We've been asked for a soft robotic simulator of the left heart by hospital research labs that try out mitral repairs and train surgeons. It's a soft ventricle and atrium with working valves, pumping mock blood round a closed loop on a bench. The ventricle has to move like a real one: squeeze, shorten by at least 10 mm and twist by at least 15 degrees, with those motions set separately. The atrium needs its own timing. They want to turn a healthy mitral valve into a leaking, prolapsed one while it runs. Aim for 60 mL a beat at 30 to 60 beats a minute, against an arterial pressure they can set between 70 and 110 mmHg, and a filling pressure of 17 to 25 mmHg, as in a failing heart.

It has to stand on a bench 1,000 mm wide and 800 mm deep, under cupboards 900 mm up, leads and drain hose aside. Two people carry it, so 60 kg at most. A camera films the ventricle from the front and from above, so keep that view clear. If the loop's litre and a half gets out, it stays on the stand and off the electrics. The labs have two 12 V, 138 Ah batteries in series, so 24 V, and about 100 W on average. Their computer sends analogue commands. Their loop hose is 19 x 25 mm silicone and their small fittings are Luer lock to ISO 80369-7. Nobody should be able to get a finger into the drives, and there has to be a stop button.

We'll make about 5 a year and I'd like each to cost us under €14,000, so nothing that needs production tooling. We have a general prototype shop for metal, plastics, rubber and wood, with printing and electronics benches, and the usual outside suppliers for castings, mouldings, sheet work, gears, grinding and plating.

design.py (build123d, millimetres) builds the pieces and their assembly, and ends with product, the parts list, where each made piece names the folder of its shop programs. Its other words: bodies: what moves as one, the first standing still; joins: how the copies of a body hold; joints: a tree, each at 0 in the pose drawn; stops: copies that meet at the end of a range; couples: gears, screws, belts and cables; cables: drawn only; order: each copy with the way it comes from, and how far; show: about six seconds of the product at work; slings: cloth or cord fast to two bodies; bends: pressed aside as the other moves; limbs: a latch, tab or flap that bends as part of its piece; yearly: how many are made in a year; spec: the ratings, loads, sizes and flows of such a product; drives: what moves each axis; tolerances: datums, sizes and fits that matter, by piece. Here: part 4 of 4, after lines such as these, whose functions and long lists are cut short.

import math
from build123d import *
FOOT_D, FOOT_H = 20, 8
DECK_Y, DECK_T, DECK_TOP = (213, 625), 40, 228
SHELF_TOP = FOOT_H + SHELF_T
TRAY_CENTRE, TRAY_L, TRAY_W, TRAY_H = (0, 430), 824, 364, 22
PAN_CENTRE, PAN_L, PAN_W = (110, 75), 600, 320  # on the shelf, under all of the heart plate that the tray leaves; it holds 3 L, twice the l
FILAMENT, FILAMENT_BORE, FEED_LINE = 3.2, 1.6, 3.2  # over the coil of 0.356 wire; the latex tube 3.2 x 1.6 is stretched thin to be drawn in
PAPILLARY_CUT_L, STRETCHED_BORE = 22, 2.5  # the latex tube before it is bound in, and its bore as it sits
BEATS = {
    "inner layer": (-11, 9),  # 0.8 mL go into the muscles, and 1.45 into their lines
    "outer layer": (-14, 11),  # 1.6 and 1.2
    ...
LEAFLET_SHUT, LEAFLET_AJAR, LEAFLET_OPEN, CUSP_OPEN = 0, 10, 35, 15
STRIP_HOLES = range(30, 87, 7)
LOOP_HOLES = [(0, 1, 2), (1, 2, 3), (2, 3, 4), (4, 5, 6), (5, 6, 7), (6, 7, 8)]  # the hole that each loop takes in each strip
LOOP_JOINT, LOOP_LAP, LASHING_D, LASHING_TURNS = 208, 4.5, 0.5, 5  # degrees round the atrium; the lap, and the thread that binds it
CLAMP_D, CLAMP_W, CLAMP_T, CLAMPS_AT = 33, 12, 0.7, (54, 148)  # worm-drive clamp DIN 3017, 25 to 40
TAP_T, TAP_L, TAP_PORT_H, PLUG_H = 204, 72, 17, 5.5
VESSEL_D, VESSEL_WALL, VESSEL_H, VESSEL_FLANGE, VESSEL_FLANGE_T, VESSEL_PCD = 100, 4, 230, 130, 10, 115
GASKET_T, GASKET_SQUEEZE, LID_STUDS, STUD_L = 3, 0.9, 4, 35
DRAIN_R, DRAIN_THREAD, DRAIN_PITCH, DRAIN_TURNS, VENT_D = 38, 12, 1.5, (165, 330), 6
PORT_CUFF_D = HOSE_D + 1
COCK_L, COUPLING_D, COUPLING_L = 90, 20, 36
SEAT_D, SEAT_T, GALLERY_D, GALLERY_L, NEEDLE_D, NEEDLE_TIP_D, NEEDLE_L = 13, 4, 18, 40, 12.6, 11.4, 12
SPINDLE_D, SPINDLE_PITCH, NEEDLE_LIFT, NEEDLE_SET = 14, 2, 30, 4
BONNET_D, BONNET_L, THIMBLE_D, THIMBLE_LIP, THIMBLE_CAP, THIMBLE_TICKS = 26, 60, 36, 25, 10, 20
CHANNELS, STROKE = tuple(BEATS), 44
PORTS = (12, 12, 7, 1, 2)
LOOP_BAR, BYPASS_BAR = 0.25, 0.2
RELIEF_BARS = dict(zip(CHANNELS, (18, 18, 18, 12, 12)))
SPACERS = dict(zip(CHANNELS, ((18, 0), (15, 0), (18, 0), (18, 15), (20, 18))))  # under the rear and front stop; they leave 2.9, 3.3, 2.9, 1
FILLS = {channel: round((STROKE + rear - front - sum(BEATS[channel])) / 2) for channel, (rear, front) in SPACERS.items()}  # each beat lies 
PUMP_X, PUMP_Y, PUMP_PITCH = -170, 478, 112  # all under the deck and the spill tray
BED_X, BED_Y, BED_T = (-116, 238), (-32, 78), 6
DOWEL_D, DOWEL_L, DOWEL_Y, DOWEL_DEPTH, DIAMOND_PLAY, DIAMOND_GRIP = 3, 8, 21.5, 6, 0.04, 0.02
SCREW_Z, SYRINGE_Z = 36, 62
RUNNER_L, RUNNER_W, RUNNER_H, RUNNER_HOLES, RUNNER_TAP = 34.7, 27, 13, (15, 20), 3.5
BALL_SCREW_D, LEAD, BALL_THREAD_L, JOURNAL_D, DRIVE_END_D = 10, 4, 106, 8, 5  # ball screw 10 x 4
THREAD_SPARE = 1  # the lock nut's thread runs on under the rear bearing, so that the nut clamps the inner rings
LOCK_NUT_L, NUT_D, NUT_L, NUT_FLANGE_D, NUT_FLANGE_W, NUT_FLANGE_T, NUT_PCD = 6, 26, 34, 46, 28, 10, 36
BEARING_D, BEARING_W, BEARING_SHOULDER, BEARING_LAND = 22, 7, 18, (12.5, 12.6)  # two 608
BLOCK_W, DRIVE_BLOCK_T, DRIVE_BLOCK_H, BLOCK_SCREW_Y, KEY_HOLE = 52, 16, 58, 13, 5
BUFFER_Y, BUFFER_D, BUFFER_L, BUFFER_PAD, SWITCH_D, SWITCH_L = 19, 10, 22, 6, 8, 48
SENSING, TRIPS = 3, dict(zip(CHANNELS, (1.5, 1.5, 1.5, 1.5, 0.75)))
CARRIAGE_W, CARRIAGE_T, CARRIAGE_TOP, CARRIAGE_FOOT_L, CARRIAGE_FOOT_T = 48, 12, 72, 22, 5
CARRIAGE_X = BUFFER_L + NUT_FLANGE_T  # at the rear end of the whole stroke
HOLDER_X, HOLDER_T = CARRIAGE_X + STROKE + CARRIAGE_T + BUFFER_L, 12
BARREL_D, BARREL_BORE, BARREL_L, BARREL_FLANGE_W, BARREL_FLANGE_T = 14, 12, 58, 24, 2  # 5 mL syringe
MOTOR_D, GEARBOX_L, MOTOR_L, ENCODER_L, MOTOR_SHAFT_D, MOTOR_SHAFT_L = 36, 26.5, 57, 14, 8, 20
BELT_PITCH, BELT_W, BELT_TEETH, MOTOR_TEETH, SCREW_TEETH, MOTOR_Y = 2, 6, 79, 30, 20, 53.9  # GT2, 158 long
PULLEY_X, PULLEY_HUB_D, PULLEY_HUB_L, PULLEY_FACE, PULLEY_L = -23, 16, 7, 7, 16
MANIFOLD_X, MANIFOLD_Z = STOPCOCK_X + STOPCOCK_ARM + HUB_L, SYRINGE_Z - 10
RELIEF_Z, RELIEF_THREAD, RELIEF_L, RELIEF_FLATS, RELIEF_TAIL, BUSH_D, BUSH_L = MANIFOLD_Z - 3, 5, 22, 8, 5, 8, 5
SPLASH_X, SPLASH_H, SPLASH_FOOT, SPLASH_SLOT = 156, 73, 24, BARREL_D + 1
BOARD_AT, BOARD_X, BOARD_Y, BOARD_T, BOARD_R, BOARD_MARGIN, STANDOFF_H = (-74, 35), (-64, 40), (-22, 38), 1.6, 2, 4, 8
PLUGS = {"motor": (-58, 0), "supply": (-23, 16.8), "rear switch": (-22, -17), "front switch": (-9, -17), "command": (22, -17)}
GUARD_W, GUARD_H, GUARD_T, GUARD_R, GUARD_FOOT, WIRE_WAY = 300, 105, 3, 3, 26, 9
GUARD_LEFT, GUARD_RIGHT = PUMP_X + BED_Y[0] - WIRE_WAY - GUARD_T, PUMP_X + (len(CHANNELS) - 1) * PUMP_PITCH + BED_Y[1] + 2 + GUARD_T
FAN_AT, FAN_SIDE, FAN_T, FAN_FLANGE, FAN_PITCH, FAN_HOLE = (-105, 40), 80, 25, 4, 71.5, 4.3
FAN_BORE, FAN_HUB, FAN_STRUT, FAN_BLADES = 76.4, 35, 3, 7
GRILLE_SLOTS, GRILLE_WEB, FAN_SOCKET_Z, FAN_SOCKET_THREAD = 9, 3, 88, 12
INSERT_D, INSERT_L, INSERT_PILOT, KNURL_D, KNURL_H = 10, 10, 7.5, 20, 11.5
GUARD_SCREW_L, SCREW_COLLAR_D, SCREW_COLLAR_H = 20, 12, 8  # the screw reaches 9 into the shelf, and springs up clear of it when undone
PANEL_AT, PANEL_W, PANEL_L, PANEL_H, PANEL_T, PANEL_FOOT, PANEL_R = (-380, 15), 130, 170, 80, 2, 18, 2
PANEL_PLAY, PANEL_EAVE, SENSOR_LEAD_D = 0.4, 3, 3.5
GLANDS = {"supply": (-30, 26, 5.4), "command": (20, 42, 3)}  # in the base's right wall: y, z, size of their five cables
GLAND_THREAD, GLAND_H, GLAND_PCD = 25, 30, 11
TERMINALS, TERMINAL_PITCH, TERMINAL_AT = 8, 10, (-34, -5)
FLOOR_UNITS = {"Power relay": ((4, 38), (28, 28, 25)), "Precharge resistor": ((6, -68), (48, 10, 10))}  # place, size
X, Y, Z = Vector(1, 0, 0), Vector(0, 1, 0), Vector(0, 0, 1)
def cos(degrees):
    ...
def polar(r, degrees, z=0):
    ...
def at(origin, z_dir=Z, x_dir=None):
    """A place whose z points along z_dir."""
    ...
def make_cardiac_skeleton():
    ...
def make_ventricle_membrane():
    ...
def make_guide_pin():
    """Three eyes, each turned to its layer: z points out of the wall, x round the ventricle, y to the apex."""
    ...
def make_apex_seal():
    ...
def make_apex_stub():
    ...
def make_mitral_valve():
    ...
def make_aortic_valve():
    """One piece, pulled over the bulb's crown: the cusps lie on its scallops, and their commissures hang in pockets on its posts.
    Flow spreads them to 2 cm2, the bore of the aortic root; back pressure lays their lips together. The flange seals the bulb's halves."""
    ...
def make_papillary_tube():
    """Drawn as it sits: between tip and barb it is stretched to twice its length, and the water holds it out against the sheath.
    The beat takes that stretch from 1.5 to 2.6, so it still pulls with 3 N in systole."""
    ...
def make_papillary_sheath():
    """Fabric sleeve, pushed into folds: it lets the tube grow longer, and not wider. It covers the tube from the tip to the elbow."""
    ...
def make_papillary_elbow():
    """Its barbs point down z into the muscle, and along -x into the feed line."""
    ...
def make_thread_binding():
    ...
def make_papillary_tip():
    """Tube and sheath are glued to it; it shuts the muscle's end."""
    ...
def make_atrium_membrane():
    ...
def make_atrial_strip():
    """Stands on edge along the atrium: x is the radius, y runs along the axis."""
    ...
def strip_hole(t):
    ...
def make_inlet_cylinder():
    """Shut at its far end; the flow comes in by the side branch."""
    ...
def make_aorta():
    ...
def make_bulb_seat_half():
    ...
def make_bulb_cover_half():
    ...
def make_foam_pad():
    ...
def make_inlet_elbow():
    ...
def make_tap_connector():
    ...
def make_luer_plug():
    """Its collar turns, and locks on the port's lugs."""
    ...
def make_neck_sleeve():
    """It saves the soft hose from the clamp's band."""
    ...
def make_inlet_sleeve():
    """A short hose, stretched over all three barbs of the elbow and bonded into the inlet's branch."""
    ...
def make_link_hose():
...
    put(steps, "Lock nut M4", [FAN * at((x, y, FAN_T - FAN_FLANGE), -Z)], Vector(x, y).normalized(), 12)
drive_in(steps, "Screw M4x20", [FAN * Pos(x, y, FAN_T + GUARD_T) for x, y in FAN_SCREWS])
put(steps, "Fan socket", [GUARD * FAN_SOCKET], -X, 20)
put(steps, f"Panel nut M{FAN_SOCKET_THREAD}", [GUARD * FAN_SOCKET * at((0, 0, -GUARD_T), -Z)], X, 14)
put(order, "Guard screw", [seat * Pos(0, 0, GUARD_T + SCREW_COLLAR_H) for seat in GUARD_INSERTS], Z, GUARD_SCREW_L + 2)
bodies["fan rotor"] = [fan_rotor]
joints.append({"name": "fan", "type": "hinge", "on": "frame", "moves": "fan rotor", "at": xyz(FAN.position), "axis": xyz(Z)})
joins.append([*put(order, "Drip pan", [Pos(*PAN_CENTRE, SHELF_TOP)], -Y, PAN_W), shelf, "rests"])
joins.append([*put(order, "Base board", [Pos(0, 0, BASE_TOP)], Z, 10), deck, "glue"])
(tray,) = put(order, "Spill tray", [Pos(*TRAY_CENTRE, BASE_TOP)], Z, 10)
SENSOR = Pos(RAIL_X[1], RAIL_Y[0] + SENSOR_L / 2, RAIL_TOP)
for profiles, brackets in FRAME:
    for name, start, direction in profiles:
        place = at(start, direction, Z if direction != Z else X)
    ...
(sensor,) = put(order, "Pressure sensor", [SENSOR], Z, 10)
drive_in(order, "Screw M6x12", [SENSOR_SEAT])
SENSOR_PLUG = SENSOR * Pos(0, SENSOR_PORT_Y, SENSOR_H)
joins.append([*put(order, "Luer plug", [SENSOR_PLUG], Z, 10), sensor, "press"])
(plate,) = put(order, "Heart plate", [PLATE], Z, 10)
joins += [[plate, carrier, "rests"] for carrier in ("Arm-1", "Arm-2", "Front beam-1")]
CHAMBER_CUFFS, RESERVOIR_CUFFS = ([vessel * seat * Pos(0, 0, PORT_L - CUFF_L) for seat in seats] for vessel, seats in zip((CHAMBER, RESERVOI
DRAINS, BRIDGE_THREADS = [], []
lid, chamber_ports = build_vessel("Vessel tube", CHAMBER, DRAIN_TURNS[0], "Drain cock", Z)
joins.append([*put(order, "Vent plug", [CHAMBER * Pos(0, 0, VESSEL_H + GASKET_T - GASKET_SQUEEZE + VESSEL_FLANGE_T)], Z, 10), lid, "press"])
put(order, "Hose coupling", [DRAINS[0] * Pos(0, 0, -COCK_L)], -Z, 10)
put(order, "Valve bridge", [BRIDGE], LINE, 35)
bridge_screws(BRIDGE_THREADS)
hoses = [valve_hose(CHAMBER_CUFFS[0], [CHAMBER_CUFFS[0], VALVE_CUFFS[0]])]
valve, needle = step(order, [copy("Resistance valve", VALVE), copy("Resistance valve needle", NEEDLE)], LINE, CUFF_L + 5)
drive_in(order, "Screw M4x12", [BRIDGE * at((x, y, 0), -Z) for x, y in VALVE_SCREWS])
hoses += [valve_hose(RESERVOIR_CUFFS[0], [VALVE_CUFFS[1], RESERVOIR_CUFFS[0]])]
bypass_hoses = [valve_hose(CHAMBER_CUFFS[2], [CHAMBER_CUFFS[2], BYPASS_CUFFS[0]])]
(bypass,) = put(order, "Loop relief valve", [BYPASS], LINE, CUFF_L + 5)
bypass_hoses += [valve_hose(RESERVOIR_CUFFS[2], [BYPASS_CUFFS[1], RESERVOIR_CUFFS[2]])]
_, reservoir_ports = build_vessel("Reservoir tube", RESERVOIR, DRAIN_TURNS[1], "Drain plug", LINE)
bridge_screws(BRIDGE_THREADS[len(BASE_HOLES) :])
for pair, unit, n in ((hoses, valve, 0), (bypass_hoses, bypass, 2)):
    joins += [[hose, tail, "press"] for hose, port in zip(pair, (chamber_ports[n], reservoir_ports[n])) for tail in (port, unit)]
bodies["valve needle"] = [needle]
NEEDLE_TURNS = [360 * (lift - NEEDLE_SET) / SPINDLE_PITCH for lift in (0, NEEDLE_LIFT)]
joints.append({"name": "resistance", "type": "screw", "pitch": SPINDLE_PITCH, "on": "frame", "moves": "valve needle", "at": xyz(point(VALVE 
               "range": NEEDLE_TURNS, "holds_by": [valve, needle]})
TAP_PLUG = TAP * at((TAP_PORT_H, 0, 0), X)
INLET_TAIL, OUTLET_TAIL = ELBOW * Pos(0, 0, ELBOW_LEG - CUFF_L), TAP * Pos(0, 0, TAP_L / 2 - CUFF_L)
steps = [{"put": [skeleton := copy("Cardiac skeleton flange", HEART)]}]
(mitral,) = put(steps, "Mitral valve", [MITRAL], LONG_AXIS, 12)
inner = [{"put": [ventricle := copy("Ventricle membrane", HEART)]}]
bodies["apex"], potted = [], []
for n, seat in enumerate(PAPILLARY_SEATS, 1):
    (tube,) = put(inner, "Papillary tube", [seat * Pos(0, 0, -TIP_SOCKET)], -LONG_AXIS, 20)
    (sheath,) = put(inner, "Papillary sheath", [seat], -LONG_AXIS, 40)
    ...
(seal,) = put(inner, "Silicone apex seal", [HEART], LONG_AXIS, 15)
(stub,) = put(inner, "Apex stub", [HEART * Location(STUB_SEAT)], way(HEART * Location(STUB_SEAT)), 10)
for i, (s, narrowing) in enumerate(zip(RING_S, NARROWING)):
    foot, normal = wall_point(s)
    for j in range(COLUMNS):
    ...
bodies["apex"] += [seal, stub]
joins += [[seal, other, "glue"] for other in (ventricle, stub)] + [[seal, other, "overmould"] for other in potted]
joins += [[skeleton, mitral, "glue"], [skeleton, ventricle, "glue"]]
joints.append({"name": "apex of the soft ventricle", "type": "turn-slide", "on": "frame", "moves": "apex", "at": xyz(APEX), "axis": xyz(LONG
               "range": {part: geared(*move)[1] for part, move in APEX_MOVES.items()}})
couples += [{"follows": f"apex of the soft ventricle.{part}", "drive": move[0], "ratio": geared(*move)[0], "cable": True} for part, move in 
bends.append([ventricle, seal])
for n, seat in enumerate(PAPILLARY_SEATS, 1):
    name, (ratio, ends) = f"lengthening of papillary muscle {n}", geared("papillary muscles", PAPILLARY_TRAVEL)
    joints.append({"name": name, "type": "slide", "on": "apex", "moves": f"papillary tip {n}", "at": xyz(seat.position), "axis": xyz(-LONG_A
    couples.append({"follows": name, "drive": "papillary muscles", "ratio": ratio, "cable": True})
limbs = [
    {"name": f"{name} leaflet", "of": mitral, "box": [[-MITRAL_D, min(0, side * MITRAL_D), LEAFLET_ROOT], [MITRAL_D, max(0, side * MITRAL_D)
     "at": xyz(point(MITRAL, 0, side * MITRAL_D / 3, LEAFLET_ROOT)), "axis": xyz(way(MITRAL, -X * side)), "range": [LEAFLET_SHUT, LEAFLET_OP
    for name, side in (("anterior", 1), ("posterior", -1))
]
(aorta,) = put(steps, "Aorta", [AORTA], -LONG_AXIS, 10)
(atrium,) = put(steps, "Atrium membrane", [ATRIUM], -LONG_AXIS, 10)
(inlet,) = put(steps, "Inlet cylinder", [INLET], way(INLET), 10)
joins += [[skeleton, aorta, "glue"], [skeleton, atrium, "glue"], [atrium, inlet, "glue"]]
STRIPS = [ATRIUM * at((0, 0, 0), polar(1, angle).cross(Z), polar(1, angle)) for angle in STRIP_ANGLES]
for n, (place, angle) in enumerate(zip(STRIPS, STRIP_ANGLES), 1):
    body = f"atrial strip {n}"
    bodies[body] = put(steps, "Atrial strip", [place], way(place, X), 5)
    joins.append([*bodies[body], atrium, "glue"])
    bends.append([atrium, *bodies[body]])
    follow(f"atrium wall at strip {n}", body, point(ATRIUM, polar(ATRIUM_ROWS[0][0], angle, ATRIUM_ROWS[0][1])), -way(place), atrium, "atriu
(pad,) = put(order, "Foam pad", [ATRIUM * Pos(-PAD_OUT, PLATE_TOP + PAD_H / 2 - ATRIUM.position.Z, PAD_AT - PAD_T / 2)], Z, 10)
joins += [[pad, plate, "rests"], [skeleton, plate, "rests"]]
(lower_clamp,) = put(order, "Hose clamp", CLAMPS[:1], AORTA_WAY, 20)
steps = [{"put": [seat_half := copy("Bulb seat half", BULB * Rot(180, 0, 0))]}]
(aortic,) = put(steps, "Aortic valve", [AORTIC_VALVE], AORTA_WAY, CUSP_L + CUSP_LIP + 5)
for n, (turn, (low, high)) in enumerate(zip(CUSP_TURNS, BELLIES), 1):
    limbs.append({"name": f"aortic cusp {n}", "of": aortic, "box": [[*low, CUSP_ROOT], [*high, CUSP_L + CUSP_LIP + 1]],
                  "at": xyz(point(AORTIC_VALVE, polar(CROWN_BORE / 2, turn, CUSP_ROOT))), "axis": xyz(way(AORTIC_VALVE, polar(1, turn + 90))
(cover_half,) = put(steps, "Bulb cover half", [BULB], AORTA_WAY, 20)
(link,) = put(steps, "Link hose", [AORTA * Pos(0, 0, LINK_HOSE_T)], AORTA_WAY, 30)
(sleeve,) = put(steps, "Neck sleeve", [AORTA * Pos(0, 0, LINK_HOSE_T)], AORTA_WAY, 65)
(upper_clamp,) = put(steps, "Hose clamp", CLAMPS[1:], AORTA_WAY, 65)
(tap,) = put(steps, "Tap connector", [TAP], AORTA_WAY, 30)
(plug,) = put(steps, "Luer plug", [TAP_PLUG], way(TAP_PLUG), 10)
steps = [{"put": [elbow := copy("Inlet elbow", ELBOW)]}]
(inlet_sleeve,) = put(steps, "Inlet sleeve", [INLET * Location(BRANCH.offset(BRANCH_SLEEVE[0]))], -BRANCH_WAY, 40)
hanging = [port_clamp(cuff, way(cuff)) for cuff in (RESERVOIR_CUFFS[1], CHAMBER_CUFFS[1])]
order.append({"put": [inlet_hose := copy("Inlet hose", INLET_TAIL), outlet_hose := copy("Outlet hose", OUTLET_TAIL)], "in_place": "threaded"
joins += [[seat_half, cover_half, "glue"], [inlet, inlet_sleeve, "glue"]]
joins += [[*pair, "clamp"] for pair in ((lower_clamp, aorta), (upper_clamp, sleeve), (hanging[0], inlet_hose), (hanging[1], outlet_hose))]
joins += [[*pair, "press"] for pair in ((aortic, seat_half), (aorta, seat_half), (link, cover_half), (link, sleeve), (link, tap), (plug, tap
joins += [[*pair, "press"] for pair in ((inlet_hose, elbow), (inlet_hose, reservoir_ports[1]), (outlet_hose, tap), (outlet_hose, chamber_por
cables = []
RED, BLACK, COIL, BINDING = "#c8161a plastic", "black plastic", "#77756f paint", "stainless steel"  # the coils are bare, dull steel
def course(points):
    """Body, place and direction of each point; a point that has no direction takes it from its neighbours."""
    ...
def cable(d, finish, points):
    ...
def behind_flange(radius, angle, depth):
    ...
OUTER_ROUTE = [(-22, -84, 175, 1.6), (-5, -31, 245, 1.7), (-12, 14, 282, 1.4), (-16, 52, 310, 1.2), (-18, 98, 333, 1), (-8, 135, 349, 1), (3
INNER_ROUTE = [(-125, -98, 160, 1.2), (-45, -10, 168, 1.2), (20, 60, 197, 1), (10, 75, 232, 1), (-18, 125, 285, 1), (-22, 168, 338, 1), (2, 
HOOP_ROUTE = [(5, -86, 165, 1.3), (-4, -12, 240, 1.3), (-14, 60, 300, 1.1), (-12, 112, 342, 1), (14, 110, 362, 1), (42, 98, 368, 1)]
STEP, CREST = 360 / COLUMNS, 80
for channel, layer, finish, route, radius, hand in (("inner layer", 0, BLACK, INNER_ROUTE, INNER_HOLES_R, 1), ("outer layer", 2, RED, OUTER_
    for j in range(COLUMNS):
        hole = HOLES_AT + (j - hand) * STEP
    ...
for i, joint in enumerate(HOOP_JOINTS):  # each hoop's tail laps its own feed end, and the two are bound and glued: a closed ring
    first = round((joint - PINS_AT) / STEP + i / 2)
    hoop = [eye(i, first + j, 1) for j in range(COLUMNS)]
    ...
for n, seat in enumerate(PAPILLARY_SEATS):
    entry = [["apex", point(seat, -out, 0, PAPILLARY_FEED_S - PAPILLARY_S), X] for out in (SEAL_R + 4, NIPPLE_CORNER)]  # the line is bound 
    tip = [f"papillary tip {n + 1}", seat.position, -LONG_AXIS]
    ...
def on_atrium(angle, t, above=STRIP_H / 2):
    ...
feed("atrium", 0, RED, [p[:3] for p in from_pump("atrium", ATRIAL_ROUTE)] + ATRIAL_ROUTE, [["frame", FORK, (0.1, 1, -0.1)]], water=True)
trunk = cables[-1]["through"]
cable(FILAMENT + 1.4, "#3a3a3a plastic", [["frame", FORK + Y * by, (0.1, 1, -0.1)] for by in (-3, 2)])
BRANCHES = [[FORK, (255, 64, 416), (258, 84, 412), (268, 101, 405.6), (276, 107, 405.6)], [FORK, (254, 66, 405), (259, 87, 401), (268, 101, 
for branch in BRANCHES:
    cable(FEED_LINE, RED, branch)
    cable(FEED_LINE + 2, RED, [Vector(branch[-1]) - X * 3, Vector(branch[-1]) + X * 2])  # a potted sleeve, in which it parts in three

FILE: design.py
for n, holes in enumerate(LOOP_HOLES):  # each loop's knotted tail laps its own feed end at the lower strip, and the two are bound and glued: a closed ring
    far, lower, near = ([f"atrial strip {k + 1}", point(STRIPS[k], strip_hole(STRIP_HOLES[hole]))] for k, hole in enumerate(holes))
    t_far, t_lower, t_near = (STRIP_HOLES[hole] - 2 for hole in holes)
    start = [lower[0], on_atrium(LOOP_JOINT, t_lower, 4)]
    way_in = (lower[1] - start[1]).normalized()
    out = way_in.cross(on_atrium(LOOP_JOINT, t_lower - 1, 4) - start[1])
    lap = at(start[1], way_in, out.cross(way_in))  # x points along the strip, from the feed end to the tail
    loop = [start, lower, [lower[0], on_atrium(277, (2 * t_lower + t_far) / 3, 2)], [far[0], on_atrium(333, (t_lower + 2 * t_far) / 3, 2)], far]
    loop += [[far[0], on_atrium(68, (2 * t_far + t_near) / 3, 2)], [near[0], on_atrium(107, (t_far + 2 * t_near) / 3, 2)], near]
    loop += [[near[0], on_atrium(175, t_near - 5, 3)], *([lower[0], point(lap, FILAMENT, 0, by), way_in] for by in (0, LOOP_LAP))]
    curl = [BRANCHES[n % 2][-1], on_atrium(169, t_lower + 12 - n, 12), on_atrium(180, t_lower + 15 - n, 15), on_atrium(193, t_lower + 4, 14)]
    loop = course(loop)
    curl = cable(FEED_LINE, RED, curl + loop[:1])
    cable(FILAMENT, "#6f675a paint", loop)
    cable(FILAMENT + 0.8, BINDING, [[start[0], start[1] + Vector(loop[0][2]) * by, loop[0][2]] for by in (-2, 1)])
    lashing = [polar((FILAMENT + LASHING_D) / 2, turn, LOOP_LAP - 1 - LASHING_D * turn / 360) + X * FILAMENT * (cos(turn) > 0) for turn in range(0, 360 * LASHING_TURNS, 60)]
    cable(LASHING_D, BLACK, [[lower[0], point(lap, place)] for place in lashing])
    if n == 0:
        trunk += course(BRANCHES[0])[1:-1] + curl + loop[1:]

tap_line = [(8, 162, 507), (-40, 182, 476), (-126, 220, 408), (-184, 250, 355), point(SENSOR_PLUG, 9, -3, 21)]
cable(FEED_LINE, RED, [["frame", point(TAP_PLUG, 0, 0, PLUG_H), way(TAP_PLUG)], *tap_line, ["frame", point(SENSOR_PLUG, 0, 0, PLUG_H), -Z]])
cable(19, "#e4dcd8 plastic", [["frame", point(DRAINS[0], 0, 0, -COCK_L - COUPLING_L), -Z], (-36, 428, 388), (-70, 464, 345), (-118, 440, 330), (-122, 350, 325), (-103, 270, 325), (-78, 190, 322), (-45, 123, 315), (0, 40, 314), (28, -6, 297), (45, -47, 262), (60, -120, 140), (70, -165, 36), ["frame", (90, -240, 9.5), -Y]])

# Wiring; the leads from the panel's units to its floor are long enough to lay the panel aside
TERMINAL = [[point(TERMINAL_STRIP, side * 10, (n - (TERMINALS - 1) / 2) * TERMINAL_PITCH, 9) for side in (1, -1)] for n in range(TERMINALS)]
BACKS = {name: (point(PANEL * seat, 0, 0, -BARREL_BEHIND), -way(seat)) for name, seat in PANEL_SEATS.items()}
BACKS["Stop button"] = (point(PANEL * PANEL_SEATS["Stop button"], 0, 0, -PANEL_T - 42), -Z)
BACKS |= {name: (point(PANEL, *place, PANEL_T + size[2]), Z) for name, (place, size) in FLOOR_UNITS.items()}
BACKS |= {"plus": (TERMINAL[0][1], -X), "held": (TERMINAL[1][1], -X), "coil return": (TERMINAL[-2][1], -X), "minus": (TERMINAL[-1][1], -X)}
WIRES = [  # size, colour, each end with its terminal's offset, and the way between
    (3, RED, ("Battery socket", 2.5, 0), ("Fuse holder", -2.5, 0), [(-28, 52, 40)]),
    (3, RED, ("Fuse holder", 2.5, 0), ("Isolator", 0, 4), [(0, 50, 54)]),
    (3, RED, ("Isolator", 0, -4), ("Stop button", 8, -10), [(34, 0, 56), (32, -56, 44), (20, -62, 24)]),
    (3, RED, ("Stop button", 8, 10), ("Power relay", 8, -8), [(12, -32, 28), (22, -22, 46), (20, 8, 50)]),
    (3, RED, ("Power relay", -8, -8), ("plus", 0, 0), [(-18, 20, 42), (-48, -8, 36), (-54, -34, 20)]),
    (3, BLACK, ("Battery socket", -2.5, 0), ("minus", 0, 0), [(-36, 56, 34), (-50, 54, 56), (-54, 38, 26)]),
    (2, RED, ("Stop button", 3, 10), ("Start button", 0, -4), [(2, -32, 29), (0, -20, 42)]),
    (2, RED, ("Start button", 0, 4), ("Precharge resistor", 20, 0), [(14, 2, 52), (40, -30, 58), (38, -66, 36)]),
    (2, RED, ("Precharge resistor", -20, 0), ("plus", 0, -2), [(-28, -68, 26), (-52, -56, 16)]),
    (2, RED, ("held", 0, 0), ("Stop button", -8, -10), [(-54, -38, 34), (-42, -58, 50), (-20, -62, 27)]),
    (2, RED, ("Stop button", -8, 10), ("Power relay", 0, 0), [(-14, -34, 28), (-20, -18, 50), (-6, 20, 52)]),
    (2, BLACK, ("Power relay", -8, 8), ("coil return", 0, 0), [(-18, 42, 38), (-44, 28, 30), (-52, 22, 18)]),
]
for d, finish, first, second, between in WIRES:
    ends = [["frame", BACKS[name][0] + Vector(x, y), BACKS[name][1] * sense] for (name, x, y), sense in ((first, 1), (second, -1))]
    cable(d, finish, [ends[0], *[point(PANEL, p) for p in between], ends[1]])

FAN_GLAND, FAN_PLUG = PANEL * PANEL_SEATS["Fan gland"], GUARD * FAN_SOCKET
fan_lead = [point(PANEL, -16, 17, 24), point(PANEL, -14, 22, 56), point(PANEL, 8, 50, 60), *[["frame", point(FAN_GLAND, 0, 0, out), Y] for out in (-BARREL_BEHIND - 2, 24)]]
fan_lead += [["frame", (GUARD_LEFT - 100, y, SHELF_TOP + SENSOR_LEAD_D / 2), Y] for y in (DECK_Y[0], PUMP_Y - 80)] + [point(FAN_PLUG, -25, 20, 80)]
cable(SENSOR_LEAD_D, BLACK, [["frame", TERMINAL[-2][0], X], *fan_lead, ["frame", point(FAN_PLUG, 0, 0, 40), X]])
cable(FAN_SOCKET_THREAD + 2, BLACK, [["frame", point(FAN_PLUG, 0, 0, out), X] for out in (40, 6)])  # its plug
cable(3, BLACK, [["frame", point(FAN_PLUG, 0, 0, -BARREL_BEHIND), X], ["frame", point(FAN, -FAN_SIDE / 2, 0, FAN_STRUT / 2), X]])

# The pumps' cables come in one above another beside the first splash plate, and lie along the guard's end and back
WIRE_WAY_X, BED_BACK = GUARD_LEFT + GUARD_T + WIRE_WAY / 2, PUMP_Y - BED_X[0]
for n, (channel, pump) in enumerate(zip(CHANNELS, PUMPS)):

    def run(*points):
        return [["frame", point(pump, p[:3]), way(pump, p[3])] if len(p) > 3 else point(pump, p) for p in points]

    plug = {name: ["frame", point(pump * BOARD, x, y, STANDOFF_H + BOARD_T + 2), -Z] for name, (x, y) in PLUGS.items()}
    above = {name: ["frame", p[1] + Z * 18, -Z] for name, p in plug.items()}
    motor_end = GEARBOX_L + MOTOR_L + ENCODER_L + 4 - DRIVE_BLOCK_T
    loop = run((motor_end, MOTOR_Y, SCREW_Z, X), (motor_end + 14, MOTOR_Y, SCREW_Z + 14, Z), (motor_end, MOTOR_Y, SCREW_Z + 28, -X), (-10, 45, 64), (-52, 0, 60))
    cable(4, BLACK, [*loop, above["motor"], plug["motor"]])
    rear, front = (spacer + SWITCH_REACH[channel] - SWITCH_L for spacer in SPACERS[channel])
    cable(3, BLACK, [*run((rear, -BUFFER_Y, SCREW_Z, -X), (-36, -BUFFER_Y, SCREW_Z, -X), (-52, -4, 44)), above["rear switch"], plug["rear switch"]])
    loop = run((HOLDER_X - front, -BUFFER_Y, SCREW_Z, X), (140, -BUFFER_Y, SCREW_Z, X), (151, 0, 24), (146, 22, 10), (128, 30, 2, -X), (-30, 30, 2, -X), (-45, 40, 10), (-48, 48, 28), (-53, 38, 41))
    cable(3, BLACK, [*loop, above["front switch"], plug["front switch"]])
    outlet = MANIFOLD_X - RELIEF_L  # the relief valve's drain line ends over the pan
    cable(FEED_LINE, "clear", run((outlet, 0, RELIEF_Z, -X), (outlet - RELIEF_TAIL, 0, RELIEF_Z, -X), (outlet - 18, 14, 46, Y), (outlet, 30, 42, X), (BED_X[1] + 12, 32, 36, X), (BED_X[1] + 30, 32, 20, -Z)))
    for name, inside, low, lane in (("supply", ["frame", TERMINAL[n + 1][0], X], 3, 10), ("command", ["frame", *BACKS["Signal socket"]], 33, 17)):
        d, hole, end = GLANDS[name][2], PANEL * GLAND_SEATS[name] * Pos(GLAND_HOLES[n]), plug[name][1]
        z, y = SHELF_TOP + low + (len(CHANNELS) - 1 - n) * (d + 0.2), BED_BACK + lane
        gland = [["frame", point(hole, 0, 0, out), X] for out in (-11, GLAND_H + 1)]
        side = [["frame", (WIRE_WAY_X, along, z), Y] for along in (PANEL_AT[1] + PANEL_L / 2, PUMP_Y - SPLASH_X - 6, y - 18)]
        back = [["frame", (x, y, z), X] for x in (WIRE_WAY_X + 18, end.X - 45) if x >= WIRE_WAY_X + 18]
        over = Vector(end.X - 7, min(end.Y + 20, y), end.Z + 42)
        cable(d, BLACK, [inside, *gland, *side, *back, over, above[name], plug[name]])
GLAND = PANEL * PANEL_SEATS["Cable gland"]
sensor_lead = [(-180, 266, 296), (-112, 276, 294), (-104, 236, 284), (-98, 206, 236), (-98, 205, 190), (-114, 222, 178)]
sensor_lead += [["frame", point(clip, along, 0, 1.6 + SENSOR_LEAD_D / 2), -X] for clip in LEAD_CLIPS for along in (-8, 8)] + [(-390, 205, 150)]
sensor_lead += [["frame", point(GLAND, 0, 0, out), -Y] for out in (24, -BARREL_BEHIND - 2)] + [point(PANEL, 12, 56, 42)]
cable(SENSOR_LEAD_D, "white plastic", [["frame", point(SENSOR, 8, SENSOR_PORT_Y, 8), X], *sensor_lead, ["frame", BACKS["Signal socket"][0], Y]])

TIES = {"Small cable tie": (8, 2.5), "Cable tie": (15, 3.6)}  # bundle, width
for name, route, k in (("Cable tie", HOOP_ROUTE, 5), ("Cable tie", INNER_ROUTE, 2), ("Cable tie", INNER_ROUTE, 3), ("Small cable tie", [(259, 86, 404), (268, 101, 404), (276, 107, 404)], 1)):
    _, centre, along = course([p[:3] for p in route])[k]
    order.append({"put": [copy(name, at(centre, along, Vector(along).cross(Z)))], "in_place": "tied"})
for name, route in (  # their heads stand up
    ("Cable tie", [behind_flange(35, 120, 46), behind_flange(37, CREST, 43.5), behind_flange(40, 58, 27.5)]),
    ("Cable tie", [OUTER_ROUTE[-1][:3], behind_flange(36, 130, 48), behind_flange(35, 120, 46)]),
    ("Small cable tie", [on_atrium(170, t, 13) for t in (68, 74, 80)]),
):
    _, centre, along = course(route)[1]
    order.append({"put": [copy(name, at(centre, along, Z - Vector(along) * along[2]))], "in_place": "tied"})

# ---------------------------------------------------------------- The product

GREEN, WHITE, MILKY, AMBER = "#8fdcc4 plastic", "#f4f2ee plastic", "#e9e4d2 plastic", "#d9d2ac plastic"


def made(folder, material, finish, **more):
    return {"folder": folder, "material": material, "finish": finish, **more}


def bought(name, material, finish, grams=None, **more):
    return {"bought": name, "material": material, "finish": finish, **({"grams": grams} if grams else {}), **more}


def thread(male, d, pitch, start, end):
    return {"male": male, "d": d, "pitch": pitch, "from": xyz(start), "to": xyz(end)}


PANEL_NUTS = {12: (15, 3), 20: (25, 3), 22: (27, 3)}  # across flats, height
GLAND_NUT, PITCHES = (GLAND_THREAD, 32, 6), {3: 0.5, 4: 0.7}
STANDOFFS = {"Standoff": (3, 5.5, STANDOFF_H, BED_T - 1), **{f"Stop spacer {high}": (4, 7, high, 8) for high in (15, 18, 20)}}  # thread, across flats, height, stud
SYRINGE, BALL_SCREW, GUIDE = "syringe 5 mL, Luer lock", "ball screw and nut 10 x 4, thread 106 long, 4.6 kN", "miniature profile rail 12, 85 long, with carriage"
MOTOR, VALVE_UNIT = "planetary gear motor 36 mm, 24 V 2.2 A, 1100 rpm, 0.2 N m, with encoder", "needle valve DN15, 15 turns, graduated, with least-flow stop, 20 mm hose tails and mounting foot"
STOP_UNIT, STOPCOCK = "emergency stop button 22 mm, latching, 2 NC, 24 V 16 A", "three-way high-pressure stopcock, Luer lock, 35 bar"
CAPTIVE_SCREW = "captive panel screw M5, hexagon socket 4, sprung in a collar for bonding"
FAN_UNIT, BUTTONS = "axial fan 80 x 80 x 25, 24 V, 64 m3/h", {"Stop button": RED, "Start button": "green plastic"}


def panel_unit(name, sold_as, grams):
    return bought(sold_as, "PA6", BUTTONS.get(name, BLACK), grams, threads=[thread(True, PANEL_THREADS[name], 1, (0, 0, 0), (0, 0, -BARREL_BEHIND))])


pieces = {
    "Cardiac skeleton flange": made("cardiac_skeleton", "silicone", GREEN),
    "Ventricle membrane": made("ventricle_membrane", "silicone", GREEN),
    "Guide pin": made("guide_pin", "PA12", WHITE),
    "Silicone apex seal": made("apex_seal", "silicone", "#9aa3a6 plastic"),
    "Apex stub": made("apex_stub", "silicone", "#b5e6d6 plastic"),
    "Mitral valve": made("mitral_valve", "silicone", GREEN),
    "Aortic valve": made("aortic_valve", "silicone", GREEN),
    "Papillary tube": bought(f"latex tube {FILAMENT} x {FILAMENT_BORE}, cut {PAPILLARY_CUT_L} long", "rubber NR", "#d8b56a plastic"),
    "Papillary sheath": bought("elastic fabric sheath 3.2 mm, cut 50 long and gathered", "fabric", WHITE),
    "Papillary elbow": bought("barbed elbow for tube of 1.6 bore", "stainless steel 316", "stainless steel"),
    "Thread binding": bought("polyester thread, wound and glued", "fabric", WHITE),
    "Papillary tip": made("papillary_tip", "resin", WHITE),
    "Atrium membrane": made("atrium_membrane", "silicone", GREEN),
    "Atrial strip": made("atrial_strip", "silicone", GREEN),
    "Inlet cylinder": made("inlet_cylinder", "silicone", GREEN),
    "Aorta": made("aorta", "silicone", GREEN),
    "Bulb seat half": made("bulb_seat_half", "resin", WHITE),
    "Bulb cover half": made("bulb_cover_half", "resin", WHITE),
    "Neck sleeve": made("neck_sleeve", "rubber EPDM", "black rubber"),
    "Foam pad": made("foam_pad", "foam", "#5c5a54 plastic"),
    "Heart plate": made("heart_plate", "acrylic", "#2e2c2a plastic"),
    "Hose clamp": bought("worm-drive hose clamp DIN 3017, 25 to 40, stainless", "stainless steel 304", "stainless steel", 22),
    "Port clamp": bought("worm-drive hose clamp DIN 3017, 20 to 32, stainless", "stainless steel 304", "stainless steel", 20),
    "Link hose": bought("silicone hose 19 x 25, 61 long", "silicone", MILKY),
    "Inlet sleeve": bought("silicone hose 19 x 25, 34 long", "silicone", AMBER),
    "Inlet hose": bought("silicone hose 19 x 25, 222 long", "silicone", AMBER),
    "Outlet hose": bought("silicone hose 19 x 25, 262 long", "silicone", AMBER),
    "Valve hose": bought("silicone hose 19 x 25, 73 long", "silicone", AMBER),
    "Inlet elbow": bought("barbed elbow, 1 inch tails of 24.6", "PP", MILKY),
    "Tap connector": bought("barbed connector, 1 inch tails of 24.6, with Luer lock port", "PC", MILKY),
    "Luer plug": bought("male Luer lock with turning collar, to 1.6 mm barb", "PP", "#e8642c plastic"),
    "Cable tie": bought("cable tie 3.6 x 100", "PA6", BLACK),
    "Small cable tie": bought("cable tie 2.5 x 100", "PA6", BLACK),
    "Vessel tube": made("vessel_tube", "acrylic", "clear"),
    "Reservoir tube": made("reservoir_tube", "acrylic", "clear"),
    "Vessel collar": made("vessel_collar", "acrylic", "clear"),
    "Vessel gasket": made("vessel_gasket", "foam", "black rubber"),  # closed-cell EPDM
    "Stud M5": {"bought": f"ROD M5x{STUD_L}"},
    "Knurled nut M5": {"bought": "DIN466 M5"},
    "Valve bridge": made("valve_bridge", "aluminium 6061-T6", "aluminium"),
    "Vessel port": made("vessel_port", "acrylic", "clear"),
    "Vessel base": made("vessel_base", "acrylic", "clear"),
    "Vessel lid": made("vessel_lid", "acrylic", "clear"),
    "Vent plug": bought("rubber stopper 6 mm", "rubber EPDM", "black rubber"),
    "Drain plug": bought("drain plug M12x1.5 with stem and sealing ring", "stainless steel 304", "stainless steel", threads=[thread(True, DRAIN_THREAD, DRAIN_PITCH, (0, 0, 0), (0, 0, VESSEL_FLANGE_T - 1))]),
    "Drain cock": bought("drain cock M12x1.5 with long stem and sealing ring", "brass CW617N", "brass", threads=[thread(True, DRAIN_THREAD, DRAIN_PITCH, Z * start, Z * end) for start, end in ((0, VESSEL_FLANGE_T - 1), (-COCK_L, -COCK_L - 8))]),
    "Hose coupling": bought("quick coupling M12x1.5 for 13 mm hose", "acetal (POM)", BLACK, threads=[thread(False, DRAIN_THREAD, DRAIN_PITCH, (0, 0, 0), (0, 0, -10))]),
    "Resistance valve": bought(VALVE_UNIT, "PVC", "grey plastic", threads=[thread(False, SPINDLE_D, SPINDLE_PITCH, -Y * GALLERY_L / 2, -Y * BONNET_L),
                                                                           *[thread(False, 4, 0.7, (x, y, -VALVE_FOOT), (x, y, 8 - VALVE_FOOT)) for x, y in VALVE_SCREWS]]),
    "Resistance valve needle": bought(VALVE_UNIT, "PVC", "#2a5db0 plastic", threads=[thread(True, SPINDLE_D, SPINDLE_PITCH, Z * 1.5 * SEAT_T, Z * BONNET_L)]),
    "Loop relief valve": bought(f"spring check valve DN15 with 20 mm hose tails, opens at {BYPASS_BAR} bar", "PVC", "grey plastic"),
    "Pressure sensor": bought("blood pressure sensor 0 to 300 mmHg, 5 V, Luer lock port", "PC", "#4a4a44 plastic", 8),
    **{name: made(name.lower().replace(" ", "_"), "aluminium 6063-T6", "aluminium") for name in PROFILE_L},
    "End cap": bought("end cap for profile 30 x 30", "PA6", BLACK),
    "Corner bracket": bought("corner bracket 30 x 30 for slot 8, die-cast", "aluminium A380", "#a9a7a0 paint"),
    "Slot nut M6": bought("slot nut M6 for profile 30, slot 8", "mild steel S235", "zinc steel", threads=[thread(False, 6, 1, (0, 0, 1.6), (0, 0, -4.2))]),
    "Deck": made("deck", "plywood", "#dedad2 paint"),
    "Base board": made("base_board", "plywood", "#151413 paint"),
    "Shelf": made("shelf", "plywood", "#8e8d86 paint"),
    "Spill tray": made("spill_tray", "ABS", "#151413 plastic"),
    "Drip pan": bought(f"laboratory drip tray {PAN_L} x {PAN_W} x {TRAY_H}", "PP", "#8e8d86 plastic"),
    "Rubber foot": {"bought": f"FOOT {FOOT_D}x{FOOT_H}"},
    "Cable clip": bought("self-adhesive cable clip for 3.5 mm", "PA6", WHITE),
    "Pump bed": made("pump_bed", "aluminium 6061-T6", "aluminium"),
    "Drive block": made("drive_block", "aluminium 6061-T6", "aluminium"),
    "Syringe holder": made("syringe_holder", "aluminium 6061-T6", "aluminium"),
    "Plunger pusher": made("plunger_pusher", "aluminium 6061-T6", "aluminium"),
    "Motor plate": made("motor_plate", "aluminium 6061-T6", "aluminium"),
    "Clamp fork": made("clamp_fork", "stainless steel 304", "stainless steel"),
    **{f"Manifold {ports}-way": made(f"manifold_{ports}", "resin", "#cfd2d4 plastic") for ports in sorted(set(PORTS))},
    "Pump controller board": made("pump_board", "FR4", "green plastic"),
    "Syringe barrel": bought(SYRINGE, "PC", "clear"),
    "Syringe plunger": bought(SYRINGE, "PP", WHITE),
    "Stopcock": bought(STOPCOCK, "PC", "clear"),
    "Stopcock plug": bought(STOPCOCK, "acetal (POM)", "#2a5db0 plastic"),
    **{f"Relief valve {bar} bar": bought(f"miniature relief valve M5 with sealing ring and barbed outlet, opens at {bar} bar", "stainless steel 303", "stainless steel", 7, threads=[thread(True, RELIEF_THREAD, 0.8, (0, 0, 0), (0, 0, -BUSH_L))])
       for bar in sorted(set(RELIEF_BARS.values()))},
    "Relief bush": bought(f"threaded bush M5, {BUSH_D} x {BUSH_L}, for bonding", "brass C360", "brass", threads=[thread(False, RELIEF_THREAD, 0.8, (0, 0, 0), (0, 0, -BUSH_L))]),
    "Splash plate": made("splash_plate", "PC", "clear"),
    "Dowel pin": {"bought": f"ISO2338 {DOWEL_D}x{DOWEL_L}"},
    "Diamond pin": bought(f"diamond locating pin {DOWEL_D} x {DOWEL_L}, hardened and ground", "tool steel O1", "steel"),
    "Guide rail": bought(GUIDE, "stainless steel 420", "steel", 55),
    "Guide carriage": bought(GUIDE, "stainless steel 420", "steel", 34, threads=[thread(False, 3, 0.5, (x, y, RUNNER_H), (x, y, RUNNER_H - RUNNER_TAP)) for x, y in RUNNER_SCREWS]),
    "Ball screw": bought(BALL_SCREW, "bearing steel 100Cr6", "steel", 72, threads=[thread(True, JOURNAL_D, 1, (0, 0, THREAD_SPARE - 2 * BEARING_W), (0, 0, PULLEY_X - SHOULDER_X))]),
    "Ball nut": bought(BALL_SCREW, "bearing steel 100Cr6", "steel", 150),
    "Bearing inner ring": {"bought": "BEARING 608"},
    "Bearing outer ring": {"bought": "BEARING 608"},
    "Bearing lock nut": bought("bearing lock nut M8x1, self-locking", "steel C45", "blackened steel", threads=[thread(False, JOURNAL_D, 1, (0, 0, 0), (0, 0, LOCK_NUT_L))]),
    "Gear motor": bought(MOTOR, "steel DC01", "zinc steel", 400, threads=[thread(False, 3, 0.5, (x, y, 0), (x, y, -7)) for x, y in MOTOR_SCREWS]),
    "Gear motor shaft": bought(MOTOR, "steel C45", "steel"),
    **{name: bought(f"timing pulley GT2, {teeth} teeth, bore {bore}", "aluminium 6061-T6", "aluminium", threads=[thread(False, 4, 0.7, (bore / 2, 0, PULLEY_HUB_L / 2), (PULLEY_HUB_D / 2, 0, PULLEY_HUB_L / 2))])
       for name, teeth, bore in (("Screw pulley", SCREW_TEETH, DRIVE_END_D), ("Motor pulley", MOTOR_TEETH, MOTOR_SHAFT_D))},
    "Timing belt": bought(f"timing belt GT2, {BELT_TEETH * BELT_PITCH} x {BELT_W}", "rubber CR", "black rubber"),
    "Washer": bought("large washer ISO 7093, 8", "stainless steel 304", "stainless steel"),
    "Set screw M4x5": {"bought": "ISO4026 M4x5"},
    "Stop buffer": bought(f"stop bolt M4, {BUFFER_L} high, with polyurethane pad {BUFFER_D} x {BUFFER_PAD}, 90 Shore A", "mild steel S235", "blackened steel", 8, threads=[thread(True, 4, 0.7, (0, 0, 0), (0, 0, -10))]),
    "End switch": bought(f"inductive proximity switch M8x1, 24 V, NPN, {SENSING} mm flush on all metals", "stainless steel 304", "stainless steel", 14, threads=[thread(True, SWITCH_D, 1, (0, 0, 0), (0, 0, -SWITCH_L))]),
    "Switch nut": {"bought": "ISO4035 M8x1"},
    **{name: bought(f"hexagon standoff M{d}x{high}, male and female", "brass C360", "brass", threads=[thread(True, d, PITCHES[d], (0, 0, 0), (0, 0, -stud)), thread(False, d, PITCHES[d], (0, 0, high), (0, 0, max(2, high - 12)))])
       for name, (d, _, high, stud) in STANDOFFS.items()},
    "Pump guard": made("pump_guard", "PC", "#8e8d86 plastic"),
    "Fan frame": bought(FAN_UNIT, "PBT-GF30", BLACK, 43.5),
    "Fan rotor": bought(FAN_UNIT, "PBT-GF30", "dark grey plastic", 30),
    "Fan socket": panel_unit("Fan socket", "circular socket M12, 2 poles", 12),
    "Lock nut M4": {"bought": "ISO10511 M4"},
    "Screw collar": bought(CAPTIVE_SCREW, "stainless steel 303", "stainless steel"),
    "Guard screw": bought(CAPTIVE_SCREW, "stainless steel 303", "stainless steel", threads=[thread(True, 5, 0.8, (0, 0, 7 - GUARD_SCREW_L), (0, 0, -GUARD_SCREW_L))]),
    "Wood insert": bought("screw-in nut for wood M5, 10 long, flush", "zinc", "zinc", threads=[thread(True, INSERT_D, -3, (0, 0, 0), (0, 0, -INSERT_L)), thread(False, 5, 0.8, (0, 0, -3.5), (0, 0, -INSERT_L))]),
    "Supply panel": made("supply_panel", "aluminium 5052-H32", "aluminium"),
    "Panel base": made("panel_base", "aluminium 5052-H32", "aluminium"),
    **{f"{name.capitalize()} gland": bought(f"cable gland M25 x 1.5, with a seal for five cables of {d} mm", "PA6", BLACK, 20, threads=[thread(True, GLAND_THREAD, 1.5, (0, 0, 0), (0, 0, -10))]) for name, (_, _, d) in GLANDS.items()},
    "Gland nut": bought("gland locknut M25 x 1.5", "PA6", BLACK, threads=[thread(False, GLAND_THREAD, 1.5, (0, 0, 0), (0, 0, GLAND_NUT[2]))]),
    "Stop button": panel_unit("Stop button", STOP_UNIT, 30),
    "Stop contact block": bought(STOP_UNIT, "PA6", BLACK, 35, threads=[thread(False, PANEL_THREADS["Stop button"], 1, (0, 0, 0), (0, 0, BARREL_BEHIND))]),
    "Start button": panel_unit("Start button", "push button 22 mm, momentary, 1 NO, 24 V 10 A", 20),
    "Power relay": bought("power relay 24 V 40 A, 1 NO, with coil diode and mounting tab", "PA6", BLACK, 35),
    "Precharge resistor": bought("wirewound resistor 4.7 ohm, 10 W, with mounting tab", "steel DC01", WHITE, 14),
    "Isolator": panel_unit("Isolator", "battery isolator switch 22 mm, 24 V 20 A", 35),
    "Fuse holder": panel_unit("Fuse holder", "panel fuse holder with 15 A fuse", 10),
    "Battery socket": panel_unit("Battery socket", "circular power socket, 2 poles, 24 V 20 A", 25),
    "Signal socket": panel_unit("Signal socket", "circular signal socket M12, 12 poles", 15),
    **{name: panel_unit(name, "cable gland M12 for 3 to 6.5 mm", 4) for name in ("Cable gland", "Fan gland")},
    **{f"Panel nut M{d}": bought(f"panel nut M{d}x1", "brass C360", "nickel", threads=[thread(False, d, 1, (0, 0, 0), (0, 0, high))]) for d, (_, high) in PANEL_NUTS.items()},
    "Terminal strip": bought("distribution terminal strip, 2 bridged poles of 8 ways, 20 A", "PA6", WHITE, 45),
    **{name: {"bought": f"{standard} {'' if standard == 'TAPPING' else 'M'}{d}x{length}"} for name, (standard, d, length) in SCREWS.items()},
}
pieces["Screw M6x12"]["finish"] = "zinc steel"

STALL_BAR = round(10 * PEAK_N / (math.pi * BARREL_BORE**2 / 4))  # in the syringe, against a shut stopcock
LAYERS, LEAFLETS, CUSPS = CHANNELS[:3], [limb["name"] for limb in limbs[:2]], [limb["name"] for limb in limbs[2:]]
SYSTOLE, DIASTOLE = ({channel: BEATS[channel][end] for channel in LAYERS} for end in (0, 1))
(KICKED, ATRIUM_FULL), (TAUT, SLACK), PROLAPSE = BEATS["atrium"], BEATS["papillary muscles"], -0.5  # the papillary plunger in a diseased systole


def beat(papillary, leaflets):
    """Filling, the atrium's kick and ejection, at 30 a minute; the papillary muscles shorten as the apex comes nearer."""
    return [
        {"move": {**DIASTOLE, **dict.fromkeys(LEAFLETS, LEAFLET_OPEN), **dict.fromkeys(CUSPS, 0), "papillary muscles": SLACK, "atrium": ATRIUM_FULL}, "seconds": 0.8},
        {"move": {"atrium": KICKED}, "seconds": 0.4},
        {"move": {**SYSTOLE, **dict.fromkeys(LEAFLETS, leaflets), **dict.fromkeys(CUSPS, CUSP_OPEN), "papillary muscles": papillary, "atrium": 0}, "seconds": 0.8},
    ]


def copies(name, piece):
    return [place * piece for place in PLACES[name]]


if __name__ == "__main__":
    assembly = Compound(children=[
        *copies("Cardiac skeleton flange", make_cardiac_skeleton()),  # Cardiac skeleton flange
        *copies("Ventricle membrane", make_ventricle_membrane()),  # Ventricle membrane
        *copies("Guide pin", make_guide_pin()),  # Guide pin
        *copies("Silicone apex seal", make_apex_seal()),  # Silicone apex seal
        *copies("Apex stub", make_apex_stub()),  # Apex stub
        *copies("Mitral valve", make_mitral_valve()),  # Mitral valve
        *copies("Aortic valve", make_aortic_valve()),  # Aortic valve
        *copies("Papillary tube", make_papillary_tube()),  # Papillary tube

        *copies("Papillary sheath", make_papillary_sheath()),  # Papillary sheath
        *copies("Papillary tip", make_papillary_tip()),  # Papillary tip
        *copies("Papillary elbow", make_papillary_elbow()),  # Papillary elbow
        *copies("Thread binding", make_thread_binding()),  # Thread binding
        *copies("Atrium membrane", make_atrium_membrane()),  # Atrium membrane
        *copies("Atrial strip", make_atrial_strip()),  # Atrial strip
        *copies("Inlet cylinder", make_inlet_cylinder()),  # Inlet cylinder
        *copies("Aorta", make_aorta()),  # Aorta
        *copies("Bulb seat half", make_bulb_seat_half()),  # Bulb seat half
        *copies("Bulb cover half", make_bulb_cover_half()),  # Bulb cover half
        *copies("Neck sleeve", make_neck_sleeve()),  # Neck sleeve
        *copies("Foam pad", make_foam_pad()),  # Foam pad
        *copies("Heart plate", make_heart_plate()),  # Heart plate
        *copies("Hose clamp", make_hose_clamp(CLAMP_D)),  # Hose clamp
        *copies("Port clamp", make_hose_clamp(PORT_CUFF_D)),  # Port clamp
        *copies("Link hose", make_link_hose()),  # Link hose
        *copies("Inlet hose", make_inlet_hose()),  # Inlet hose
        *copies("Outlet hose", make_outlet_hose()),  # Outlet hose
        *copies("Valve hose", make_valve_hose()),  # Valve hose
        *copies("Inlet elbow", make_inlet_elbow()),  # Inlet elbow
        *copies("Inlet sleeve", make_inlet_sleeve()),  # Inlet sleeve
        *copies("Tap connector", make_tap_connector()),  # Tap connector
        *copies("Luer plug", make_luer_plug()),  # Luer plug
        *copies("Cable tie", make_cable_tie(*TIES["Cable tie"])),  # Cable tie
        *copies("Small cable tie", make_cable_tie(*TIES["Small cable tie"])),  # Small cable tie
        *copies("Vessel tube", make_vessel_tube("Vessel tube")),  # Vessel tube
        *copies("Reservoir tube", make_vessel_tube("Reservoir tube")),  # Reservoir tube
        *copies("Vessel collar", make_vessel_collar()),  # Vessel collar
        *copies("Vessel gasket", make_vessel_gasket()),  # Vessel gasket
        *copies("Stud M5", make_stud()),  # Stud M5
        *copies("Knurled nut M5", make_knurled_nut()),  # Knurled nut M5
        *copies("Valve bridge", make_valve_bridge()),  # Valve bridge
        *copies("Vessel port", make_vessel_port()),  # Vessel port
        *copies("Vessel base", make_vessel_base()),  # Vessel base
        *copies("Vessel lid", make_vessel_lid()),  # Vessel lid
        *copies("Vent plug", make_vent_plug()),  # Vent plug
        *copies("Drain plug", make_drain_plug()),  # Drain plug
        *copies("Drain cock", make_drain_cock()),  # Drain cock
        *copies("Hose coupling", make_hose_coupling()),  # Hose coupling
        *copies("Resistance valve", make_resistance_valve_body()),  # Resistance valve
        *copies("Resistance valve needle", make_resistance_valve_needle()),  # Resistance valve needle
        *copies("Loop relief valve", make_loop_relief_valve()),  # Loop relief valve
        *copies("Pressure sensor", make_pressure_sensor()),  # Pressure sensor
        *copies("Leg", make_profile("Leg")),  # Leg
        *copies("Base rail", make_profile("Base rail")),  # Base rail
        *copies("Cross rail", make_profile("Cross rail")),  # Cross rail
        *copies("Bearer", make_profile("Bearer")),  # Bearer
        *copies("Arm", make_profile("Arm")),  # Arm
        *copies("Front beam", make_profile("Front beam")),  # Front beam
        *copies("Side post", make_profile("Side post")),  # Side post
        *copies("Vessel post", make_profile("Vessel post")),  # Vessel post
        *copies("Cross beam", make_profile("Cross beam")),  # Cross beam
        *copies("End cap", make_end_cap()),  # End cap
        *copies("Corner bracket", make_corner_bracket()),  # Corner bracket
        *copies("Slot nut M6", make_slot_nut()),  # Slot nut M6
        *copies("Deck", make_deck()),  # Deck
        *copies("Base board", make_base_board()),  # Base board
        *copies("Shelf", make_shelf()),  # Shelf
        *copies("Spill tray", make_spill_tray()),  # Spill tray
        *copies("Drip pan", make_drip_pan()),  # Drip pan
        *copies("Rubber foot", make_rubber_foot()),  # Rubber foot
        *copies("Cable clip", make_cable_clip()),  # Cable clip
        *copies("Pump bed", make_pump_bed()),  # Pump bed
        *copies("Drive block", make_drive_block()),  # Drive block
        *copies("Syringe holder", make_syringe_holder()),  # Syringe holder
        *copies("Plunger pusher", make_plunger_pusher()),  # Plunger pusher
        *copies("Motor plate", make_motor_plate()),  # Motor plate
        *copies("Clamp fork", make_clamp_fork()),  # Clamp fork
        *copies("Manifold 1-way", make_manifold(1)),  # Manifold 1-way
        *copies("Manifold 2-way", make_manifold(2)),  # Manifold 2-way
        *copies("Manifold 7-way", make_manifold(7)),  # Manifold 7-way
        *copies("Manifold 12-way", make_manifold(12)),  # Manifold 12-way
        *copies("Pump controller board", make_pump_board()),  # Pump controller board
        *copies("Syringe barrel", make_syringe_barrel()),  # Syringe barrel
        *copies("Syringe plunger", make_syringe_plunger()),  # Syringe plunger
        *copies("Stopcock", make_stopcock_body()),  # Stopcock
        *copies("Stopcock plug", make_stopcock_plug()),  # Stopcock plug
        *copies("Relief valve 12 bar", make_relief_valve()),  # Relief valve 12 bar
        *copies("Relief valve 18 bar", make_relief_valve()),  # Relief valve 18 bar
        *copies("Relief bush", make_relief_bush()),  # Relief bush
        *copies("Splash plate", make_splash_plate()),  # Splash plate
        *copies("Dowel pin", make_dowel()),  # Dowel pin
        *copies("Diamond pin", make_diamond_pin()),  # Diamond pin
        *copies("Guide rail", make_guide_rail()),  # Guide rail
        *copies("Guide carriage", make_guide_carriage()),  # Guide carriage
        *copies("Ball screw", make_ball_screw()),  # Ball screw
        *copies("Ball nut", make_ball_nut()),  # Ball nut
        *copies("Bearing inner ring", make_bearing_ring(BEARING_LAND[0], JOURNAL_D)),  # Bearing inner ring
        *copies("Bearing outer ring", make_bearing_ring(BEARING_D, BEARING_LAND[1])),  # Bearing outer ring
        *copies("Bearing lock nut", make_bearing_lock_nut()),  # Bearing lock nut
        *copies("Gear motor", make_gear_motor()),  # Gear motor
        *copies("Gear motor shaft", make_gear_motor_shaft()),  # Gear motor shaft
        *copies("Screw pulley", make_pulley(SCREW_TEETH, DRIVE_END_D)),  # Screw pulley
        *copies("Motor pulley", make_pulley(MOTOR_TEETH, MOTOR_SHAFT_D)),  # Motor pulley
        *copies("Timing belt", make_timing_belt()),  # Timing belt
        *copies("Washer", make_washer()),  # Washer
        *copies("Set screw M4x5", make_set_screw()),  # Set screw M4x5
        *copies("Stop buffer", make_stop_buffer()),  # Stop buffer
        *copies("End switch", make_proximity_switch()),  # End switch
        *copies("Switch nut", make_thin_nut(SWITCH_D, 13, 4)),  # Switch nut
        *copies("Standoff", make_standoff(*STANDOFFS["Standoff"])),  # Standoff
        *copies("Stop spacer 15", make_standoff(*STANDOFFS["Stop spacer 15"])),  # Stop spacer 15
        *copies("Stop spacer 18", make_standoff(*STANDOFFS["Stop spacer 18"])),  # Stop spacer 18
        *copies("Stop spacer 20", make_standoff(*STANDOFFS["Stop spacer 20"])),  # Stop spacer 20
        *copies("Pump guard", make_pump_guard()),  # Pump guard
        *copies("Fan frame", make_fan_frame()),  # Fan frame
        *copies("Fan rotor", make_fan_rotor()),  # Fan rotor
        *copies("Fan socket", make_panel_unit("Fan socket")),  # Fan socket
        *copies("Lock nut M4", make_lock_nut()),  # Lock nut M4
        *copies("Screw collar", make_screw_collar()),  # Screw collar
        *copies("Guard screw", make_screw("ISO4762", 5, GUARD_SCREW_L)),  # Guard screw
        *copies("Wood insert", make_wood_insert()),  # Wood insert
        *copies("Supply panel", make_supply_panel()),  # Supply panel
        *copies("Panel base", make_panel_base()),  # Panel base
        *copies("Supply gland", make_multiple_gland("supply")),  # Supply gland
        *copies("Command gland", make_multiple_gland("command")),  # Command gland
        *copies("Gland nut", make_thin_nut(*GLAND_NUT)),  # Gland nut
        *copies("Stop button", make_panel_unit("Stop button")),  # Stop button
        *copies("Stop contact block", make_contact_block()),  # Stop contact block
        *copies("Start button", make_panel_unit("Start button")),  # Start button
        *copies("Power relay", make_floor_unit("Power relay")),  # Power relay
        *copies("Precharge resistor", make_floor_unit("Precharge resistor")),  # Precharge resistor
        *copies("Isolator", make_panel_unit("Isolator")),  # Isolator
        *copies("Fuse holder", make_panel_unit("Fuse holder")),  # Fuse holder
        *copies("Battery socket", make_panel_unit("Battery socket")),  # Battery socket
        *copies("Signal socket", make_panel_unit("Signal socket")),  # Signal socket
        *copies("Cable gland", make_panel_unit("Cable gland")),  # Cable gland
        *copies("Fan gland", make_panel_unit("Fan gland")),  # Fan gland
        *copies("Panel nut M12", make_thin_nut(12, *PANEL_NUTS[12])),  # Panel nut M12
        *copies("Panel nut M20", make_thin_nut(20, *PANEL_NUTS[20])),  # Panel nut M20
        *copies("Panel nut M22", make_thin_nut(22, *PANEL_NUTS[22])),  # Panel nut M22
        *copies("Terminal strip", make_terminal_strip()),  # Terminal strip
        *copies("Screw M3x8", make_screw(*SCREWS["Screw M3x8"])),  # Screw M3x8
        *copies("Screw M3x10", make_screw(*SCREWS["Screw M3x10"])),  # Screw M3x10
        *copies("Screw M3x16", make_screw(*SCREWS["Screw M3x16"])),  # Screw M3x16
        *copies("Screw M4x12", make_screw(*SCREWS["Screw M4x12"])),  # Screw M4x12
        *copies("Screw M4x20", make_screw(*SCREWS["Screw M4x20"])),  # Screw M4x20
        *copies("Screw M3x6", make_screw(*SCREWS["Screw M3x6"])),  # Screw M3x6
        *copies("Screw M6x12", make_screw(*SCREWS["Screw M6x12"])),  # Screw M6x12
        *copies("Screw M8x30", make_screw(*SCREWS["Screw M8x30"])),  # Screw M8x30
        *copies("Countersunk screw M4x16", make_screw(*SCREWS["Countersunk screw M4x16"])),  # Countersunk screw M4x16
        *copies("Countersunk screw M8x40", make_screw(*SCREWS["Countersunk screw M8x40"])),  # Countersunk screw M8x40
        *copies("Countersunk screw M8x60", make_screw(*SCREWS["Countersunk screw M8x60"])),  # Countersunk screw M8x60
        *copies("Wood screw 4.8x19", make_screw(*SCREWS["Wood screw 4.8x19"])),  # Wood screw 4.8x19
        *copies("Wood screw 4.8x25", make_screw(*SCREWS["Wood screw 4.8x25"])),  # Wood screw 4.8x25
    ])

product = {
    "name": "Soft robotic left heart simulator",
    "yearly": 5,
    "pieces": pieces,
    "bodies": bodies,
    "joins": joins,
    "joints": joints,
    "couples": couples,
    "drives": drives,
    "stops": stops,
    "limbs": limbs,
    "bends": bends,  # the soft walls and tubes move with what is bonded to them
    "slings": [[ventricle, "frame", "apex"]],  # the membrane is a bag that stretches and folds between skeleton and apex
    "cables": cables,
    "order": order,
    "show": [*beat(TAUT, LEAFLET_SHUT), *beat(TAUT, LEAFLET_SHUT), *beat(PROLAPSE, LEAFLET_AJAR)],
    "tolerances": {
        "Drive block": {
            "general": "ISO 2768-mK",
            "datums": [[DRIVE_BLOCK_T / 2, 0, 0], [0, 0, DRIVE_BLOCK_H - 4]],
            "features": [{"at": [BEARING_W, 0, SCREW_Z], "size": "H7", "position": 0.05, "ra": 0.8}],
        },
    },
    "spec": {
        "grams": 45000,  # an estimate: dry, and without batteries and computer
        "volts": 24,
        "watts": 100,
        "loads": [
            {"in": "Syringe barrel-1", "bar": STALL_BAR},
            {"in": "Manifold 12-way-1", "bar": RELIEF_BARS["inner layer"]},
            {"on": "Plunger pusher-1", "newtons": PEAK_N, "way": xyz(way(PUMPS[0], -X)), "at": xyz(point(PUMPS[0], CARRIAGE_X + FILLS["inner layer"] + CARRIAGE_T, 0, SYRINGE_Z))},
            {"in": "Vessel tube-1", "bar": LOOP_BAR},
        ],
        "flows": [  # the loop is closed: through the heart, and back through the resistance valve
            {"of": "water", "bar": LOOP_BAR, "in": xyz(INLET_TAIL.position), "out": xyz(OUTLET_TAIL.position), "open": dict.fromkeys(LEAFLETS, LEAFLET_OPEN) | dict.fromkeys(CUSPS, CUSP_OPEN)},
            {"of": "water", "bar": LOOP_BAR, "in": xyz(CHAMBER_CUFFS[0].position), "out": xyz(RESERVOIR_CUFFS[0].position), "open": {"resistance": NEEDLE_TURNS[1]}, "bore": 12},
        ],
    },
}
